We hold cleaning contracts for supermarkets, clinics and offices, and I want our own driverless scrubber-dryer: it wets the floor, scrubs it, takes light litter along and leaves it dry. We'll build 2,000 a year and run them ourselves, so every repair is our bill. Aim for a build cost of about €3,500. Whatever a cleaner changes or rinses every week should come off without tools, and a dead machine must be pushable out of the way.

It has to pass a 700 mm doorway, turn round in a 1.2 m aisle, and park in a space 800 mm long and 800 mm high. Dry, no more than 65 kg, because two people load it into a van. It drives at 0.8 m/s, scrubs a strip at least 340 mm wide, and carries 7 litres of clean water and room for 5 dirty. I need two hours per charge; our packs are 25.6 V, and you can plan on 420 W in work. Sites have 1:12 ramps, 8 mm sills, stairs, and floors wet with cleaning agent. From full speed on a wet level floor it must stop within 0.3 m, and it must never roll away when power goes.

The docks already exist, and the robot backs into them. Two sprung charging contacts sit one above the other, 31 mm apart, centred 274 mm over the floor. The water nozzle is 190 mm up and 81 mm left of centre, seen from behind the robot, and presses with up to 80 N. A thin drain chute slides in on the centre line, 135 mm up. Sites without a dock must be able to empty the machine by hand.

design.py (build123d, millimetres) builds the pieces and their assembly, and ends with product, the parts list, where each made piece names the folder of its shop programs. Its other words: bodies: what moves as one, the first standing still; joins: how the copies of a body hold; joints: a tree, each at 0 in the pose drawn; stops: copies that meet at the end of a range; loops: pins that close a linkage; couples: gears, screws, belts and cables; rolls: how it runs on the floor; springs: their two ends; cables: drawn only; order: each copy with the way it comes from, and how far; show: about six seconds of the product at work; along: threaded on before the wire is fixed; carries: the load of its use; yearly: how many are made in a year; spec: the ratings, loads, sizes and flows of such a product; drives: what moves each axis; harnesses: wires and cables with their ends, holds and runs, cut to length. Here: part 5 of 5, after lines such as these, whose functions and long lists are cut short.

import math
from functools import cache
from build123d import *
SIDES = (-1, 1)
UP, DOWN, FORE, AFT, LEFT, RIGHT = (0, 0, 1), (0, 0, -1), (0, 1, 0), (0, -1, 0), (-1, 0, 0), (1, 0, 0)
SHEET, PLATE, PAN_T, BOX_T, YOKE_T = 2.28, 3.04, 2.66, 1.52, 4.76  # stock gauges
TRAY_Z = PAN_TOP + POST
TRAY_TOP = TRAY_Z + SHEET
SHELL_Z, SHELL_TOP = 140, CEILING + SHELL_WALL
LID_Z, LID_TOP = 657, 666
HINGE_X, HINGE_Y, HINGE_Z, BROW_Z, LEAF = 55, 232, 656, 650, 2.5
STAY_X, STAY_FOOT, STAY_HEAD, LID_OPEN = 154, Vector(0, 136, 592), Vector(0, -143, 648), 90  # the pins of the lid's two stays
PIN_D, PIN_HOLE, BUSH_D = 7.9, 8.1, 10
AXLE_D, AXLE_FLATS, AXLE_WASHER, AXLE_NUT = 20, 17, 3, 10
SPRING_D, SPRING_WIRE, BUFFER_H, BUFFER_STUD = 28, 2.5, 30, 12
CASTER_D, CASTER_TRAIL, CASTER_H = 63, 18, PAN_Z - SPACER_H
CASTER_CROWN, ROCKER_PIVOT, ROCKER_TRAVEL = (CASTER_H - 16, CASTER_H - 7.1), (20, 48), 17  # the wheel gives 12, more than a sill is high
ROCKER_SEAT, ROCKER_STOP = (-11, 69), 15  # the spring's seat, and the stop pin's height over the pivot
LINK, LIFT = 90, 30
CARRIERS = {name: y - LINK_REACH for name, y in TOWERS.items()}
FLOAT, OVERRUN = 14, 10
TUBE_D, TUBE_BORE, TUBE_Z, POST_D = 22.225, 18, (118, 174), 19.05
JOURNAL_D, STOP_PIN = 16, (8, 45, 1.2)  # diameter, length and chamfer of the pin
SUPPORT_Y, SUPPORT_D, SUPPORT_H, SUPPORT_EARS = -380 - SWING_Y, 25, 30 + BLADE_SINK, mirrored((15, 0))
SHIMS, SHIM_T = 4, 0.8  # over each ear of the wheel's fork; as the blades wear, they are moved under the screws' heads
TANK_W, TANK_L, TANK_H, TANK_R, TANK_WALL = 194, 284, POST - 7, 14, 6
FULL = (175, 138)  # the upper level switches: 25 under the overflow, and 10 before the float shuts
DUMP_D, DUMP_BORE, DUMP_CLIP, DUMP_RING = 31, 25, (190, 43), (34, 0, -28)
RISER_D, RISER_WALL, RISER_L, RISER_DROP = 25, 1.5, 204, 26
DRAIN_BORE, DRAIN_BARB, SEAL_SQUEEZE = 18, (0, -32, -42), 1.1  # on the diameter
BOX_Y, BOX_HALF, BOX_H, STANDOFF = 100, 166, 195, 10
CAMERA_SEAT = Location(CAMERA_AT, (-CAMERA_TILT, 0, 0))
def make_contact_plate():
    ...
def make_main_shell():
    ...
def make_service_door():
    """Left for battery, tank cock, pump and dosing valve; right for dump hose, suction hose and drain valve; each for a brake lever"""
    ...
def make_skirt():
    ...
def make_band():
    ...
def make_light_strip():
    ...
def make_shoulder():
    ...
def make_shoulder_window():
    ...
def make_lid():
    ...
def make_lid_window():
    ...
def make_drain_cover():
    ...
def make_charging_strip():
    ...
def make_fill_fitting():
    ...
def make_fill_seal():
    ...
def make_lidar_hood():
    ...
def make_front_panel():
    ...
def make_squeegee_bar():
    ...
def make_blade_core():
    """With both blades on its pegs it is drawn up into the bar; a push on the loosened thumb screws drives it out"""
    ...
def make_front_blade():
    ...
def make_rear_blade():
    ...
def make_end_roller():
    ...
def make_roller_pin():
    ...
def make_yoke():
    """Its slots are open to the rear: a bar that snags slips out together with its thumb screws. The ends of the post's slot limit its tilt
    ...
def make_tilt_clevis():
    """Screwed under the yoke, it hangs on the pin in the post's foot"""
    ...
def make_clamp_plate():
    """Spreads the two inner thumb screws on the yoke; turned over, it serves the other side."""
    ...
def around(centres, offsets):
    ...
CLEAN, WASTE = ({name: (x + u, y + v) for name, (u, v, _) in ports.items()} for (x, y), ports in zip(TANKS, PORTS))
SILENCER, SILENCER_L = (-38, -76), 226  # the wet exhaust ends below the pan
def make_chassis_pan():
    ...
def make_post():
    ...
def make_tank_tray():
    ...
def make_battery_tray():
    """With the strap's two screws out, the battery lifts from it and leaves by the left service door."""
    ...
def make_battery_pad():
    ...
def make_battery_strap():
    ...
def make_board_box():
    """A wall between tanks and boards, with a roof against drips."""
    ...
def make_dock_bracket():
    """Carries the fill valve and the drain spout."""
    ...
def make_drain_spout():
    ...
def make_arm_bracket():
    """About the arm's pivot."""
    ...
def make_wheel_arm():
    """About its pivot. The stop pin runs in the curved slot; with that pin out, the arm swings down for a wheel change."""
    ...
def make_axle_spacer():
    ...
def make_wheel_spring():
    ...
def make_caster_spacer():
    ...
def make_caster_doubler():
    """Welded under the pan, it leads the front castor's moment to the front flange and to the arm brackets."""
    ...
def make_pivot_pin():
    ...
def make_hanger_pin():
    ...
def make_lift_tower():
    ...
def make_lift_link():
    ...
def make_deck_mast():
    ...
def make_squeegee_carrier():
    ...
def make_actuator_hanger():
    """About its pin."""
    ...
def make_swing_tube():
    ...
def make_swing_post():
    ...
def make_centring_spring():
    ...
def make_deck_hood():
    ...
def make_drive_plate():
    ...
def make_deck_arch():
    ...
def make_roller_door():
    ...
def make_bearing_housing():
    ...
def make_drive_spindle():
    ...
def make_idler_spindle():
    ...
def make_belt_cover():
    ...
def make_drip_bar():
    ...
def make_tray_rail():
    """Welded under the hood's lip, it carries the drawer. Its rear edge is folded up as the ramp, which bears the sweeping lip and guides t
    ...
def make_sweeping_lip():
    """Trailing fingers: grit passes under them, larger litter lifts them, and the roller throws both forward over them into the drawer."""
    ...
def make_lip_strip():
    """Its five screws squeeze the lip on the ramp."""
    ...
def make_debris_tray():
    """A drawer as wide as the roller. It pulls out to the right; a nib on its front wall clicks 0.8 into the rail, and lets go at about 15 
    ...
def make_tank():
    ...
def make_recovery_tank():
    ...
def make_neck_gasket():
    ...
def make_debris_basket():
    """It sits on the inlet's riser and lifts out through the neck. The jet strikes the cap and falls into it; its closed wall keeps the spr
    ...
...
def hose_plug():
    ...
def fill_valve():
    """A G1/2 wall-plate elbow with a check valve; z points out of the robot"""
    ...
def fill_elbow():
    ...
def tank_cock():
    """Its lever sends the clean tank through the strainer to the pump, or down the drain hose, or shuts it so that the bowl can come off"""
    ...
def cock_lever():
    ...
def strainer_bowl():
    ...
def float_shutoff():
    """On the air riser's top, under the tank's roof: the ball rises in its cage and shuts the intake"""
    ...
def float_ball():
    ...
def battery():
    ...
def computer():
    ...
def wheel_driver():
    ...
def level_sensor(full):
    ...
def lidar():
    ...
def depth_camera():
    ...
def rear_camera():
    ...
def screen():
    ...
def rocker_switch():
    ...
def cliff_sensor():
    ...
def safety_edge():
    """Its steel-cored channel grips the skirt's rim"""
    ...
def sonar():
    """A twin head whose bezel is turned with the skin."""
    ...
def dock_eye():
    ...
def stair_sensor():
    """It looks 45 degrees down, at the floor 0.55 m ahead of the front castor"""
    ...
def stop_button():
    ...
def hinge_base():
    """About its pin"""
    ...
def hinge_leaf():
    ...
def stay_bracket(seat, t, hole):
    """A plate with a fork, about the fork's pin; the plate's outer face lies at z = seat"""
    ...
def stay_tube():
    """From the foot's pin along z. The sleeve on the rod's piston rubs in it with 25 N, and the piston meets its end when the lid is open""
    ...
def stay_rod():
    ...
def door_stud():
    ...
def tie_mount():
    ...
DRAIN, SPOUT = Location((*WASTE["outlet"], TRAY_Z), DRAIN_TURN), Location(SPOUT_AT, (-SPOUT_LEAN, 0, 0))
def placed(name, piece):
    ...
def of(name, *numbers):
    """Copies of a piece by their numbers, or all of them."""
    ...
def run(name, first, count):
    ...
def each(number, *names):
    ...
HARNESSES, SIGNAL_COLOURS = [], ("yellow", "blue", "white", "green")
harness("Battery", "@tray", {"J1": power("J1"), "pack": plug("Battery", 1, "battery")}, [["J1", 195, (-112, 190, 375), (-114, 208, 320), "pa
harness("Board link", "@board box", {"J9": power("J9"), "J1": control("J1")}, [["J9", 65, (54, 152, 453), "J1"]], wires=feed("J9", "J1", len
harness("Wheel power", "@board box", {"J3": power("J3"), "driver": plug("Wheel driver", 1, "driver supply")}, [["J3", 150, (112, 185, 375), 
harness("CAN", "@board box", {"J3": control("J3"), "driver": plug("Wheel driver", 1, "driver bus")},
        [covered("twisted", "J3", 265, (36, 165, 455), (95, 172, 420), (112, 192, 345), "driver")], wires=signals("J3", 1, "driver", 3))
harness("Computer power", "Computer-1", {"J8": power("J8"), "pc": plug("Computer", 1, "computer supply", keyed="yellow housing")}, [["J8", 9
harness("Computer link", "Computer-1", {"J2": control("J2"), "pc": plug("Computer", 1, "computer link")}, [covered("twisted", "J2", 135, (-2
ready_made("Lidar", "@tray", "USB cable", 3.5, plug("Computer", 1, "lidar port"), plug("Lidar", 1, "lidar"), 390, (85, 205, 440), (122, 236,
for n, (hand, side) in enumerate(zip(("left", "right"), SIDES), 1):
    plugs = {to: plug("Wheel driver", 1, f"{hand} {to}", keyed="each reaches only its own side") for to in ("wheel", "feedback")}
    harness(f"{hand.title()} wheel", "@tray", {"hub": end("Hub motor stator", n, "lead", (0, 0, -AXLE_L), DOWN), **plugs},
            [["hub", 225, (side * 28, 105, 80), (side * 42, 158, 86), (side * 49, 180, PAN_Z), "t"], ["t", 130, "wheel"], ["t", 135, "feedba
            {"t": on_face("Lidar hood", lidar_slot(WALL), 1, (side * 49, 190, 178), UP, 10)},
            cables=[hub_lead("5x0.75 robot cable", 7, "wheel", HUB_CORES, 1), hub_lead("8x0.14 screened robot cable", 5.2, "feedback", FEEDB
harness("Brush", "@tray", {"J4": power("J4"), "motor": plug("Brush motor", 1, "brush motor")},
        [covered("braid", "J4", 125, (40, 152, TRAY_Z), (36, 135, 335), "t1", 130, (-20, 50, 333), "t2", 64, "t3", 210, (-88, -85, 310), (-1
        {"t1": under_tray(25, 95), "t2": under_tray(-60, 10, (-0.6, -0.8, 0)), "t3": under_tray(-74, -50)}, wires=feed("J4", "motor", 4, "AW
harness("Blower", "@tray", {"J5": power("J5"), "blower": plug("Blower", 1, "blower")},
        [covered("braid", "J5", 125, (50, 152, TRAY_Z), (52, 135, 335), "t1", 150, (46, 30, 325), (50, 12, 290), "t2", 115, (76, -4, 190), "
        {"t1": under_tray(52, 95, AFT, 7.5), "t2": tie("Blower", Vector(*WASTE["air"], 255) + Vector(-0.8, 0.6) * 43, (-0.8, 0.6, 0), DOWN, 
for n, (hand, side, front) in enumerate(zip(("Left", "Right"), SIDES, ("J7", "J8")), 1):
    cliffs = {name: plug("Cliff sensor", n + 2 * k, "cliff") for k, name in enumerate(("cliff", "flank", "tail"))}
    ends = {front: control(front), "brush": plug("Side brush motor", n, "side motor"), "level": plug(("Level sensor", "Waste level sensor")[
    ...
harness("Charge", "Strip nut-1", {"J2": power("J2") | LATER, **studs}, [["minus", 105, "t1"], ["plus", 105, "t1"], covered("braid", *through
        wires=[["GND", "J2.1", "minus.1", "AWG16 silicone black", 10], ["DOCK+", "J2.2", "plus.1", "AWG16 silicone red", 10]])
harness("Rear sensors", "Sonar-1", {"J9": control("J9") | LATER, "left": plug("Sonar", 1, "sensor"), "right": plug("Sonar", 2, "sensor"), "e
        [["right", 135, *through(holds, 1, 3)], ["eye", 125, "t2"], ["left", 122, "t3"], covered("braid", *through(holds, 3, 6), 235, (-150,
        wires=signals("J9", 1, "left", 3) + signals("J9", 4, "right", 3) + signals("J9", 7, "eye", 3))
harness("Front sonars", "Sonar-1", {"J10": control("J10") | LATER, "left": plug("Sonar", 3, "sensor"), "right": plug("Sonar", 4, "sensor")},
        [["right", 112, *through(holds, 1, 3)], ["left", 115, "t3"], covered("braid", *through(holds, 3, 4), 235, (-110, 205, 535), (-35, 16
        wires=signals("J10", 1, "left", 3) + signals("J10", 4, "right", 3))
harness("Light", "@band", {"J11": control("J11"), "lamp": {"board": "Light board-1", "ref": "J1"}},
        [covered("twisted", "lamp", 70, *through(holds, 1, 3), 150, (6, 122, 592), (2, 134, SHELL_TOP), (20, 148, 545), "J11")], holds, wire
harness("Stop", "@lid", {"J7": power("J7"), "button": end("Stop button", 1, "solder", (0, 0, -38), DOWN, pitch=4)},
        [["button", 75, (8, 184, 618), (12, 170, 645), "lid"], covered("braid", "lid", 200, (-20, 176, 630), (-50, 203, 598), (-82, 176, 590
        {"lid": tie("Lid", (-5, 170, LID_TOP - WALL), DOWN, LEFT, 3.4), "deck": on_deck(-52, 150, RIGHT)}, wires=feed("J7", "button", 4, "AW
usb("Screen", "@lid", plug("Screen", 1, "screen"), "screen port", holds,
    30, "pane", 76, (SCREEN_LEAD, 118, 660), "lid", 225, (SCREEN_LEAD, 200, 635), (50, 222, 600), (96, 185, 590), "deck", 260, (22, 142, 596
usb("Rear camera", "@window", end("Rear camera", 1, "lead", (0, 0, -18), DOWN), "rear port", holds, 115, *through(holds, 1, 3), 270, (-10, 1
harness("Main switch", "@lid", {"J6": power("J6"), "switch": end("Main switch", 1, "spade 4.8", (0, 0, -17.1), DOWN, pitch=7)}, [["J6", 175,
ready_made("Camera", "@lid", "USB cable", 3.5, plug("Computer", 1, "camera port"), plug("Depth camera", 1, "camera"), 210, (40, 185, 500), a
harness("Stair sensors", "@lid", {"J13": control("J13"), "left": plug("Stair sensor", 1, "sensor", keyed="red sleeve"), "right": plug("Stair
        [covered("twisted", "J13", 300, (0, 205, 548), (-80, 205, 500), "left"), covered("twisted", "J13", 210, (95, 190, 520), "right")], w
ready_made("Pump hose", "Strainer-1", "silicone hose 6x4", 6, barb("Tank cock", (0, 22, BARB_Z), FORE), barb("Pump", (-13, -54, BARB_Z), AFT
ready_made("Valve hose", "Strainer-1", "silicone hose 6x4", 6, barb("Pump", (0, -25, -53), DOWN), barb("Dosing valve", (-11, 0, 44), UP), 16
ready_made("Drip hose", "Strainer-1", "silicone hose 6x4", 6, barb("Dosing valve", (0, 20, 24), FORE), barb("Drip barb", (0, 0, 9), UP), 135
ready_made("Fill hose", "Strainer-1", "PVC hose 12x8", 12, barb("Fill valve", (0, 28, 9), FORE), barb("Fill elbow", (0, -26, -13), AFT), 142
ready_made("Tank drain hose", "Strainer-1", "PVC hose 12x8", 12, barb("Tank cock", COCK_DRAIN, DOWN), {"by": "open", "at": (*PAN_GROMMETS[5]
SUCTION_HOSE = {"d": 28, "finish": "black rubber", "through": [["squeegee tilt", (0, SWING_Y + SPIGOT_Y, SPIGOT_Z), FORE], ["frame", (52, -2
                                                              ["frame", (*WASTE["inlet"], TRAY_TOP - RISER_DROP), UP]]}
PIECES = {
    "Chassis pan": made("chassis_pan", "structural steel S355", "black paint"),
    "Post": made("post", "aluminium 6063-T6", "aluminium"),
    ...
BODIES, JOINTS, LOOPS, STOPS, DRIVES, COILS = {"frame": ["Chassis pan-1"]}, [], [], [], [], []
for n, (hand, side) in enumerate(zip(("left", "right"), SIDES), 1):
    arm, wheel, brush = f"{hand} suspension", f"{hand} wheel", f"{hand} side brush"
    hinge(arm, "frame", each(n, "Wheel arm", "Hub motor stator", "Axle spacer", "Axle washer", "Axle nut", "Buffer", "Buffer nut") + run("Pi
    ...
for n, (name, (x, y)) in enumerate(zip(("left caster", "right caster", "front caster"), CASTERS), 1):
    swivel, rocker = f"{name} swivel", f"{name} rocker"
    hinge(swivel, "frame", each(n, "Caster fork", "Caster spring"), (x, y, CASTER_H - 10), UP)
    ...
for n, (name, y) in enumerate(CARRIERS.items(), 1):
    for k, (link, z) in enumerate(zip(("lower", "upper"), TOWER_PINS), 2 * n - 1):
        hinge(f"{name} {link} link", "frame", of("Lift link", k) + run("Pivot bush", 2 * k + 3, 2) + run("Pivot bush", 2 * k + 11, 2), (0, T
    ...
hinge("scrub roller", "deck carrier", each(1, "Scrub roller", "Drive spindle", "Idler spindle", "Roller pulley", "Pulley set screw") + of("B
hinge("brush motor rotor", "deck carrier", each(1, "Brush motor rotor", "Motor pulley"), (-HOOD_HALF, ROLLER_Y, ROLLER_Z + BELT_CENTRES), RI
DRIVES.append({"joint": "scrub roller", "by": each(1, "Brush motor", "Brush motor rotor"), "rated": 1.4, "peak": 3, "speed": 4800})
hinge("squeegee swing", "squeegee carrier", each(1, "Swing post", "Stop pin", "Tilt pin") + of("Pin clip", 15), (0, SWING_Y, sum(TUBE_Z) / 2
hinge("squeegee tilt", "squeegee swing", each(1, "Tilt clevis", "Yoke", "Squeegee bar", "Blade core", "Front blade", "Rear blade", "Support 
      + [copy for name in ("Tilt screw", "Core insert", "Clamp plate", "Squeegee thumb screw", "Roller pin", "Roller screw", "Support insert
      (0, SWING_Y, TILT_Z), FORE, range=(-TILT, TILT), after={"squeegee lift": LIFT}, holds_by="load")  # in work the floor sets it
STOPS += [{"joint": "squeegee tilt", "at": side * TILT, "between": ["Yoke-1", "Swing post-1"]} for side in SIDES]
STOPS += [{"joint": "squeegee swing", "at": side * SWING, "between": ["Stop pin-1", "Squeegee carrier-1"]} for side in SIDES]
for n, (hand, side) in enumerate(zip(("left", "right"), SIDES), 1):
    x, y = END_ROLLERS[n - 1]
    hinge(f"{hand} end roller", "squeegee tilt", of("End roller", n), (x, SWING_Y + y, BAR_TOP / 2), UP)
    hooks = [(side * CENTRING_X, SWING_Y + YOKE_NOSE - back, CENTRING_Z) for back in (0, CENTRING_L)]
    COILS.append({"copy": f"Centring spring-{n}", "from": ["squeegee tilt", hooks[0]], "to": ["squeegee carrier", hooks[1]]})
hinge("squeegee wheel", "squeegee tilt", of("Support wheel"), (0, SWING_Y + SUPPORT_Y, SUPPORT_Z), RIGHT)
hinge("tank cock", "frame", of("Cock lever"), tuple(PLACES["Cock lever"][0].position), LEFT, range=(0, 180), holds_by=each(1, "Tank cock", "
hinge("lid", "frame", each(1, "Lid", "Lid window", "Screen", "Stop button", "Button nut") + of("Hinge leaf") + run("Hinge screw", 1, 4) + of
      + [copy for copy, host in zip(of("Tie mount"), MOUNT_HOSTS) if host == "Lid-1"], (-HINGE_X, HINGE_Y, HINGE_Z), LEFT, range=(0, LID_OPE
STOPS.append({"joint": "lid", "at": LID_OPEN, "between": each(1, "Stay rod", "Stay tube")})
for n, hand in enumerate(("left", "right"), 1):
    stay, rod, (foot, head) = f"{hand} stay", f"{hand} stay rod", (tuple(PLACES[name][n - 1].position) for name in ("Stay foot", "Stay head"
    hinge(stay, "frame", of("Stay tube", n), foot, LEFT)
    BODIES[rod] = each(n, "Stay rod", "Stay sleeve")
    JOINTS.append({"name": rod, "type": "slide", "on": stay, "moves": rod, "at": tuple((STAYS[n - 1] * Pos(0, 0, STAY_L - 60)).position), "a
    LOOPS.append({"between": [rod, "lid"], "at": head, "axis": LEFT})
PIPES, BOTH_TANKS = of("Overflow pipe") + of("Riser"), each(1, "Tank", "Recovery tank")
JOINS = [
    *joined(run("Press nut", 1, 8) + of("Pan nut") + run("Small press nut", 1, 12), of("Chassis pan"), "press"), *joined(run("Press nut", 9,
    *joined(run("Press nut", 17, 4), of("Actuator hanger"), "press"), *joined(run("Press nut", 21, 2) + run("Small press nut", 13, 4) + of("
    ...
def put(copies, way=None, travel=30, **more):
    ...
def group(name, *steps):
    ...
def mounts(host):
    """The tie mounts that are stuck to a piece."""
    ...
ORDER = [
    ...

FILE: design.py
    group("lid", put("Lid-1"), *mounts("Lid-1"), put("Screen-1", UP), put("Lid window-1", UP), put("Stop button-1", UP, 50), put("Button nut-1", DOWN, 45), *[put(each(n, "Hinge base", "Hinge leaf"), DOWN, 45) for n in (1, 2)], put(run("Hinge screw", 1, 4), DOWN, 45),
          *[put(each(n, "Stay head", "Stay rod", "Stay sleeve", "Stay tube", "Stay foot"), DOWN, 45) for n in (1, 2)], put(of("Stay head screw"), DOWN, 95)),
    put("@lid", path=[(0, 0, 45), (0, -45, 0), (0, 0, 60)]), put(run("Hinge screw", 5, 4), UP, 60),
    *[put(run("Stay foot screw", first, 2), path=[(0, 0, -14), (0, 70, 0), (-side * 70, 0, -60), (0, 110, 0)]) for first, side in zip((1, 3), SIDES)],
    group("front panel", put("Front panel-1"), put(of("Main switch") + of("Stair sensor"), FORE, 45), put("Depth camera-1", tuple(-Plane(CAMERA_SEAT).y_dir), 40), put(of("Sensor screw", 17, 18), tuple(Plane(CAMERA_SEAT).y_dir))),
    put("@front panel", FORE, 60), put(run("Trim screw", 3, 4), FORE, 45),
    put("Scrub roller-1", RIGHT, 460), put("@door", RIGHT, 110), put(of("Deck thumb screw"), RIGHT, 70), put("Debris tray-1", RIGHT, 470),
    put(of("Side brush"), DOWN, 40),
    group("core", put("Blade core-1"), put(of("Core insert"), UP), put("Front blade-1", FORE, 60), put("Rear blade-1", AFT, 60)),
    group("squeegee", put("Squeegee bar-1"), put(of("Support insert"), DOWN, 45), *[put(run("Support shim", 2 * k + 1, 2), DOWN, 45) for k in range(SHIMS)],
          put(each(1, "Support fork", "Support wheel"), DOWN, 40), put(of("Support screw"), DOWN, 45), put(of("End roller"), DOWN, 50), put(of("Roller pin"), DOWN, 50), put(of("Roller screw"), UP), put("@core", DOWN, 50)),
    put("@squeegee", AFT, 60), put(of("Clamp plate"), AFT, 90), put(of("Squeegee thumb screw"), UP, 30),
]


def lifts(stroke):
    """Both actuators at one stroke; below 0 the floor carries deck and squeegee, and the pins rise in their slots."""
    return {joint: value for name in CARRIERS for joint, value in ((f"{name} lift", stroke), (f"{name} float.slide", max(0, -stroke)))}


if __name__ == "__main__":
    assembly = Compound(children=[
        *placed("Chassis pan", make_chassis_pan()),  # Chassis pan
        *placed("Post", make_post()),  # Post
        *placed("Post screw", button_screw(6, 16)),  # Post screw
        *placed("Shell washer", stepped(6.4, (12, 0, 1.6))),  # Shell washer
        *placed("Tank tray", make_tank_tray()),  # Tank tray
        *placed("Tray stud", stepped(0, (4, 0, 12))),  # Tray stud
        *placed("Tray nut", nut(4, 7, 3.2, 5)),  # Tray nut
        *placed("Press nut", press_nut(5)),  # Press nut
        *placed("Pan nut", press_nut(4)),  # Pan nut
        *placed("Small press nut", press_nut(3)),  # Small press nut
        *placed("Grommet", stepped(20, (26, 0, PAN_T), (27.8, -2, 0), (32, PAN_T, PAN_T + 2))),  # Grommet
        *placed("Caster stem", caster_stem()),  # Caster stem
        *placed("Caster fork", caster_fork()),  # Caster fork
        *placed("Caster rocker", caster_rocker()),  # Caster rocker
        *placed("Caster spring", stepped(14, (20, 0, CASTER_CROWN[0] - ROCKER_SEAT[1]))),  # Caster spring
        *placed("Caster wheel", plain_wheel(CASTER_D, 19, 21.8, 8.1)),  # Caster wheel
        *placed("Caster spacer", make_caster_spacer()),  # Caster spacer
        *placed("Caster doubler", make_caster_doubler()),  # Caster doubler
        *placed("Caster nut", nut(10, 16, 8.4, 11.4)),  # Caster nut
        *placed("Arm bracket", make_arm_bracket()),  # Arm bracket
        *placed("Wheel arm", make_wheel_arm()),  # Wheel arm
        *placed("Hub motor stator", hub_stator()),  # Hub motor stator
        *placed("Hub motor rotor", hub_rotor()),  # Hub motor rotor
        *placed("Tyre", tyre()),  # Tyre
        *placed("Brake lever", brake_lever()),  # Brake lever
        *placed("Axle spacer", make_axle_spacer()),  # Axle spacer
        *placed("Axle washer", stepped(21, (37, 0, AXLE_WASHER))),  # Axle washer
        *placed("Axle nut", nut(AXLE_D, 30, AXLE_NUT)),  # Axle nut
        *placed("Wheel spring", make_wheel_spring()),  # Wheel spring
        *placed("Buffer", stepped(0, (20, 0, BUFFER_H), (6, -BUFFER_STUD, 0))),  # Buffer
        *placed("Buffer nut", nut(6, 10, 5.2, 7)),  # Buffer nut
        *placed("Pivot pin", make_pivot_pin()),  # Pivot pin
        *placed("Hanger pin", make_hanger_pin()),  # Hanger pin
        *placed("Pin clip", e_clip(7, 14, 0.9)),  # Pin clip
        *placed("Pivot bush", stepped(8.04, (BUSH_D + 0.08, -5.5, 0), (15, 0, 1))),  # Pivot bush
        *placed("Battery tray", make_battery_tray()),  # Battery tray
        *placed("Battery pad", make_battery_pad()),  # Battery pad
        *placed("Battery", battery()),  # Battery
        *placed("Battery strap", make_battery_strap()),  # Battery strap
        *placed("Bracket screw", button_screw(5, 12)),  # Bracket screw
        *placed("Lift tower", make_lift_tower()),  # Lift tower
        *placed("Lift link", make_lift_link()),  # Lift link
        *placed("Frame screw", button_screw(5, 8)),  # Frame screw
        *placed("Actuator hanger", make_actuator_hanger()),  # Actuator hanger
        *placed("Lift actuator", actuator_case()),  # Lift actuator
        *placed("Actuator rod", actuator_rod()),  # Actuator rod
        *placed("Deck hood", make_deck_hood()),  # Deck hood
        *placed("Deck mast", make_deck_mast()),  # Deck mast
        *placed("Drive plate", make_drive_plate()),  # Drive plate
        *placed("Deck arch", make_deck_arch()),  # Deck arch
        *placed("Roller door", make_roller_door()),  # Roller door
        *placed("Bearing housing", make_bearing_housing()),  # Bearing housing
        *placed("Bearing inner ring", stepped(12, (17.1, 0, 8))),  # Bearing inner ring
        *placed("Bearing outer ring", stepped(17.2, (28, 0, 8))),  # Bearing outer ring
        *placed("Lip seal", stepped(16, (24.2, 0, 4))),  # Lip seal
        *placed("Drive spindle", make_drive_spindle()),  # Drive spindle
        *placed("Idler spindle", make_idler_spindle()),  # Idler spindle
        *placed("Spindle clip", e_clip(9, 18.5, 1.1)),  # Spindle clip
        *placed("Cross pin", dowel(6, 40)),  # Cross pin
        *placed("Stop pin", dowel(*STOP_PIN)),  # Stop pin
        *placed("Deck screw", button_screw(4, 8)),  # Deck screw
        *placed("Scrub roller", scrub_roller()),  # Scrub roller
        *placed("Brush motor", brush_motor()),  # Brush motor
        *placed("Brush motor rotor", brush_rotor()),  # Brush motor rotor
        *placed("Motor pulley", pulley(0)),  # Motor pulley
        *placed("Roller pulley", pulley(1)),  # Roller pulley
        *placed("Pulley set screw", set_screw(5, 12)),  # Pulley set screw
        *placed("Belt", belt()),  # Belt
        *placed("Belt cover", make_belt_cover()),  # Belt cover
        *placed("Cover screw", button_screw(3, 6)),  # Cover screw
        *placed("Drip bar screw", button_screw(4, 8)),  # Drip bar screw
        *placed("Drip bar", make_drip_bar()),  # Drip bar
        *placed("Drip bar plug", set_screw(6, 6)),  # Drip bar plug
        *placed("Drip barb", stepped(2, (4, -5.5, 9), (7, 0, 3))),  # Drip barb
        *placed("Tray rail", make_tray_rail()),  # Tray rail
        *placed("Sweeping lip", make_sweeping_lip()),  # Sweeping lip
        *placed("Lip strip", make_lip_strip()),  # Lip strip
        *placed("Lip screw", button_screw(3, 6)),  # Lip screw
        *placed("Debris tray", make_debris_tray()),  # Debris tray
        *placed("Weld nut", nut(5, 10, 4)),  # Weld nut
        *placed("Deck thumb screw", thumb_screw(12)),  # Deck thumb screw
        *placed("Squeegee carrier", make_squeegee_carrier()),  # Squeegee carrier
        *placed("Swing tube", make_swing_tube()),  # Swing tube
        *placed("Swing bush", stepped(JOURNAL_D + 0.05, (TUBE_BORE + 0.08, -12, 0), (22, 0, 1))),  # Swing bush
        *placed("Swing post", make_swing_post()),  # Swing post
        *placed("Yoke", make_yoke()),  # Yoke
        *placed("Tilt clevis", make_tilt_clevis()),  # Tilt clevis
        *placed("Tilt pin", make_hanger_pin()),  # Tilt pin
        *placed("Tilt screw", button_screw(5, 8)),  # Tilt screw
        *placed("Centring spring", make_centring_spring()),  # Centring spring
        *placed("Squeegee bar", make_squeegee_bar()),  # Squeegee bar
        *placed("Blade core", make_blade_core()),  # Blade core
        *placed("Front blade", make_front_blade()),  # Front blade
        *placed("Rear blade", make_rear_blade()),  # Rear blade
        *placed("Core insert", stepped(5, (6, -10, 0))),  # Core insert
        *placed("Clamp plate", make_clamp_plate()),  # Clamp plate
        *placed("Squeegee thumb screw", thumb_screw(16)),  # Squeegee thumb screw
        *placed("End roller", make_end_roller()),  # End roller
        *placed("Roller pin", make_roller_pin()),  # Roller pin
        *placed("Roller screw", button_screw(4, 12)),  # Roller screw
        *placed("Support fork", support_fork()),  # Support fork
        *placed("Support insert", stepped(4, (5, -8, 0))),  # Support insert
        *placed("Support shim", stepped(4.3, (9, 0, SHIM_T))),  # Support shim
        *placed("Support screw", button_screw(4, 12)),  # Support screw
        *placed("Support wheel", plain_wheel(SUPPORT_D, 12, 13.8, 4.1)),  # Support wheel
        *placed("Side brush motor", side_motor()),  # Side brush motor
        *placed("Side brush shaft", side_shaft()),  # Side brush shaft
        *placed("Side brush", side_brush()),  # Side brush
        *placed("Unit screw", button_screw(4, 8)),  # Unit screw
        *placed("Cliff sensor", cliff_sensor()),  # Cliff sensor
        *placed("Sensor screw", button_screw(3, 8)),  # Sensor screw
        *placed("Tank", make_tank()),  # Tank
        *placed("Recovery tank", make_recovery_tank()),  # Recovery tank
        *placed("Neck gasket", make_neck_gasket()),  # Neck gasket
        *placed("Tank cap", make_tank_cap()),  # Tank cap
        *placed("Cap gasket", make_cap_gasket()),  # Cap gasket
        *placed("Riser seal", stepped(RISER_D - SEAL_SQUEEZE, (32 + SEAL_SQUEEZE, 0, TANK_WALL), (38, -2, 0))),  # Riser seal
        *placed("Port seal", stepped(16 - SEAL_SQUEEZE, (22 + SEAL_SQUEEZE, 0, TANK_WALL), (28, -2, 0))),  # Port seal
        *placed("Overflow pipe", make_overflow_pipe()),  # Overflow pipe
        *placed("Riser", make_riser()),  # Riser
        *placed("Level sensor", level_sensor(FULL[0])),  # Level sensor
        *placed("Waste level sensor", level_sensor(FULL[1])),  # Waste level sensor
        *placed("Float shut-off", float_shutoff()),  # Float shut-off
        *placed("Float ball", float_ball()),  # Float ball
        *placed("Debris basket", make_debris_basket()),  # Debris basket
        *placed("Dump barb", stepped(22, (38, -3, 0), (DUMP_BORE + 1, -30, -3))),  # Dump barb
        *placed("Dump hose", dump_hose()),  # Dump hose
        *placed("Hose clamp", hose_clamp()),  # Hose clamp
        *placed("Hose clip", hose_clip()),  # Hose clip
        *placed("Hose plug", hose_plug()),  # Hose plug
        *placed("Tank cock", tank_cock()),  # Tank cock
        *placed("Cock lever", cock_lever()),  # Cock lever
        *placed("Strainer", strainer_bowl()),  # Strainer
        *placed("Fill elbow", fill_elbow()),  # Fill elbow
        *placed("Blower", blower()),  # Blower
        *placed("Pump", pump()),  # Pump
        *placed("Dosing valve", dosing_valve()),  # Dosing valve
        *placed("Drain valve", drain_valve()),  # Drain valve
        *placed("Dock bracket", make_dock_bracket()),  # Dock bracket
        *placed("Drain spout", make_drain_spout()),  # Drain spout
        *placed("Drain hose", drain_hose()),  # Drain hose
        *placed("Fill valve", fill_valve()),  # Fill valve
        *placed("Valve screw", button_screw(4, 12)),  # Valve screw
        *placed("Valve nut", nut(4, 7, 3.2, 5)),  # Valve nut
        *placed("Fill fitting", make_fill_fitting()),  # Fill fitting
        *placed("Fill seal", make_fill_seal()),  # Fill seal
        *placed("Board box", make_board_box()),  # Board box
        *placed("Standoff", stepped(3, (4.2, 0, STANDOFF))),  # Standoff
        *placed("Power board", make_power_board()),  # Power board
        *placed("Control board", make_control_board()),  # Control board
        *placed("Board screw", button_screw(3, 6)),  # Board screw
        *placed("Computer screw", button_screw(3, 8)),  # Computer screw
        *placed("Computer", computer()),  # Computer
        *placed("Wheel driver", wheel_driver()),  # Wheel driver
        *placed("Skirt", make_skirt()),  # Skirt
        *placed("Skirt screw", button_screw(4, 8)),  # Skirt screw
        *placed("Bumper", safety_edge()),  # Bumper
        *placed("Lidar hood", make_lidar_hood()),  # Lidar hood
        *placed("Lidar", lidar()),  # Lidar
        *placed("Main shell", make_main_shell()),  # Main shell
        *placed("Service door", make_service_door()),  # Service door
        *placed("Door stud", door_stud()),  # Door stud
        *placed("Sonar", sonar()),  # Sonar
        *placed("Dock sensor", dock_eye()),  # Dock sensor
        *placed("Contact plate", make_contact_plate()),  # Contact plate
        *placed("Charging strip", make_charging_strip()),  # Charging strip
        *placed("Strip stud", stepped(0, (4, 0, 25))),  # Strip stud
        *placed("Strip nut", nut(4, 7, 3.2)),  # Strip nut
        *placed("Drain cover", make_drain_cover()),  # Drain cover
        *placed("Front panel", make_front_panel()),  # Front panel
        *placed("Screen", screen()),  # Screen
        *placed("Depth camera", depth_camera()),  # Depth camera
        *placed("Stair sensor", stair_sensor()),  # Stair sensor
        *placed("Main switch", rocker_switch()),  # Main switch
        *placed("Band", make_band()),  # Band
        *placed("Light strip", make_light_strip()),  # Light strip
        *placed("Light board", make_light_board()),  # Light board
        *placed("Light screw", tapping_screw(2.9, 9.5)),  # Light screw
        *placed("Shoulder", make_shoulder()),  # Shoulder
        *placed("Shoulder window", make_shoulder_window()),  # Shoulder window
        *placed("Rear camera", rear_camera()),  # Rear camera
        *placed("Shoulder screw", tapping_screw(4.2, 16)),  # Shoulder screw
        *placed("Lid", make_lid()),  # Lid
        *placed("Lid window", make_lid_window()),  # Lid window
        *placed("Hinge base", hinge_base()),  # Hinge base
        *placed("Hinge leaf", hinge_leaf()),  # Hinge leaf
        *placed("Stay foot", stay_bracket(SHELL_TOP - STAY_FOOT.Z, 8, 5)),  # Stay foot
        *placed("Stay tube", stay_tube()),  # Stay tube
        *placed("Stay rod", stay_rod()),  # Stay rod
        *placed("Stay sleeve", stepped(8, (11.45, 27, 42))),  # Stay sleeve
        *placed("Stay head", stay_bracket(LID_Z - STAY_HEAD.Z, LEAF, 4)),  # Stay head
        *placed("Stay foot screw", button_screw(5, 12)),  # Stay foot screw
        *placed("Stay head screw", tapping_screw(3.5, 9.5)),  # Stay head screw
        *placed("Stop button", stop_button()),  # Stop button
        *placed("Button nut", stepped(22, (28, -5, 0))),  # Button nut
        *placed("Hinge screw", tapping_screw(3.5, 9.5)),  # Hinge screw
        *placed("Trim screw", tapping_screw(3.5, 9.5)),  # Trim screw
        *placed("Drain cover screw", tapping_screw(3.5, 13)),  # Drain cover screw
        *placed("Tie mount", tie_mount()),  # Tie mount
    ])

product = {
    "name": "Commercial floor cleaning robot (autonomous scrubber-dryer)",
    "yearly": 2000,
    "pieces": PIECES,
    "bodies": BODIES,
    "joins": JOINS,
    "joints": JOINTS,
    "loops": LOOPS,
    "stops": STOPS,
    "springs": COILS,
    "drives": DRIVES,
    "couples": [{"follows": "brush motor rotor", "drive": "scrub roller", "between": ["Motor pulley-1", "Roller pulley-1"], "belt": "Belt-1"}],
    "rolls": {"along": FORE, "wheels": [["left wheel", "Tyre-1"], ["right wheel", "Tyre-2"], ["left caster wheel", "Caster wheel-1"], ["right caster wheel", "Caster wheel-2"], ["front caster wheel", "Caster wheel-3"]]},
    "harnesses": HARNESSES,
    "cables": [SUCTION_HOSE],
    "order": ORDER,
    "carries": [{"on": BOTH_TANKS, "newtons": 200}],  # both tanks brim full; in use they hold 7.9 and 6.1 litres
    "show": [
        {"move": {**lifts(LIFT), "lid": 80}, "seconds": 1.2},
        {"move": {**lifts(-FLOAT / 2), "lid": 0}, "seconds": 1.2},
        {"move": {"roll": 350, "scrub roller": 1440, "left side brush": -720, "right side brush": 720, "squeegee swing": 12}, "seconds": 2, "steady": True},
        {"move": {"roll": 700, "scrub roller": 2880, "left side brush": -1440, "right side brush": 1440, "squeegee swing": 0}, "seconds": 2, "steady": True},
    ],
    "spec": {"grams": 52000, "volts": 25.6, "watts": 420, "run_hours": 2, "flows": [
        {"of": "air", "bar": 0.15, "in": (*WASTE["inlet"], TRAY_TOP - RISER_DROP + 2), "out": (*around([WASTE["air"]], [SILENCER])[0], TRAY_Z - SILENCER_L + 2), "bore": 12},
        {"of": "water", "bar": 0.04, "in": (*WASTE["outlet"], TRAY_Z + 7), "out": tuple((SPOUT * Pos(0, 0, 2)).position), "bore": 12}]},
}
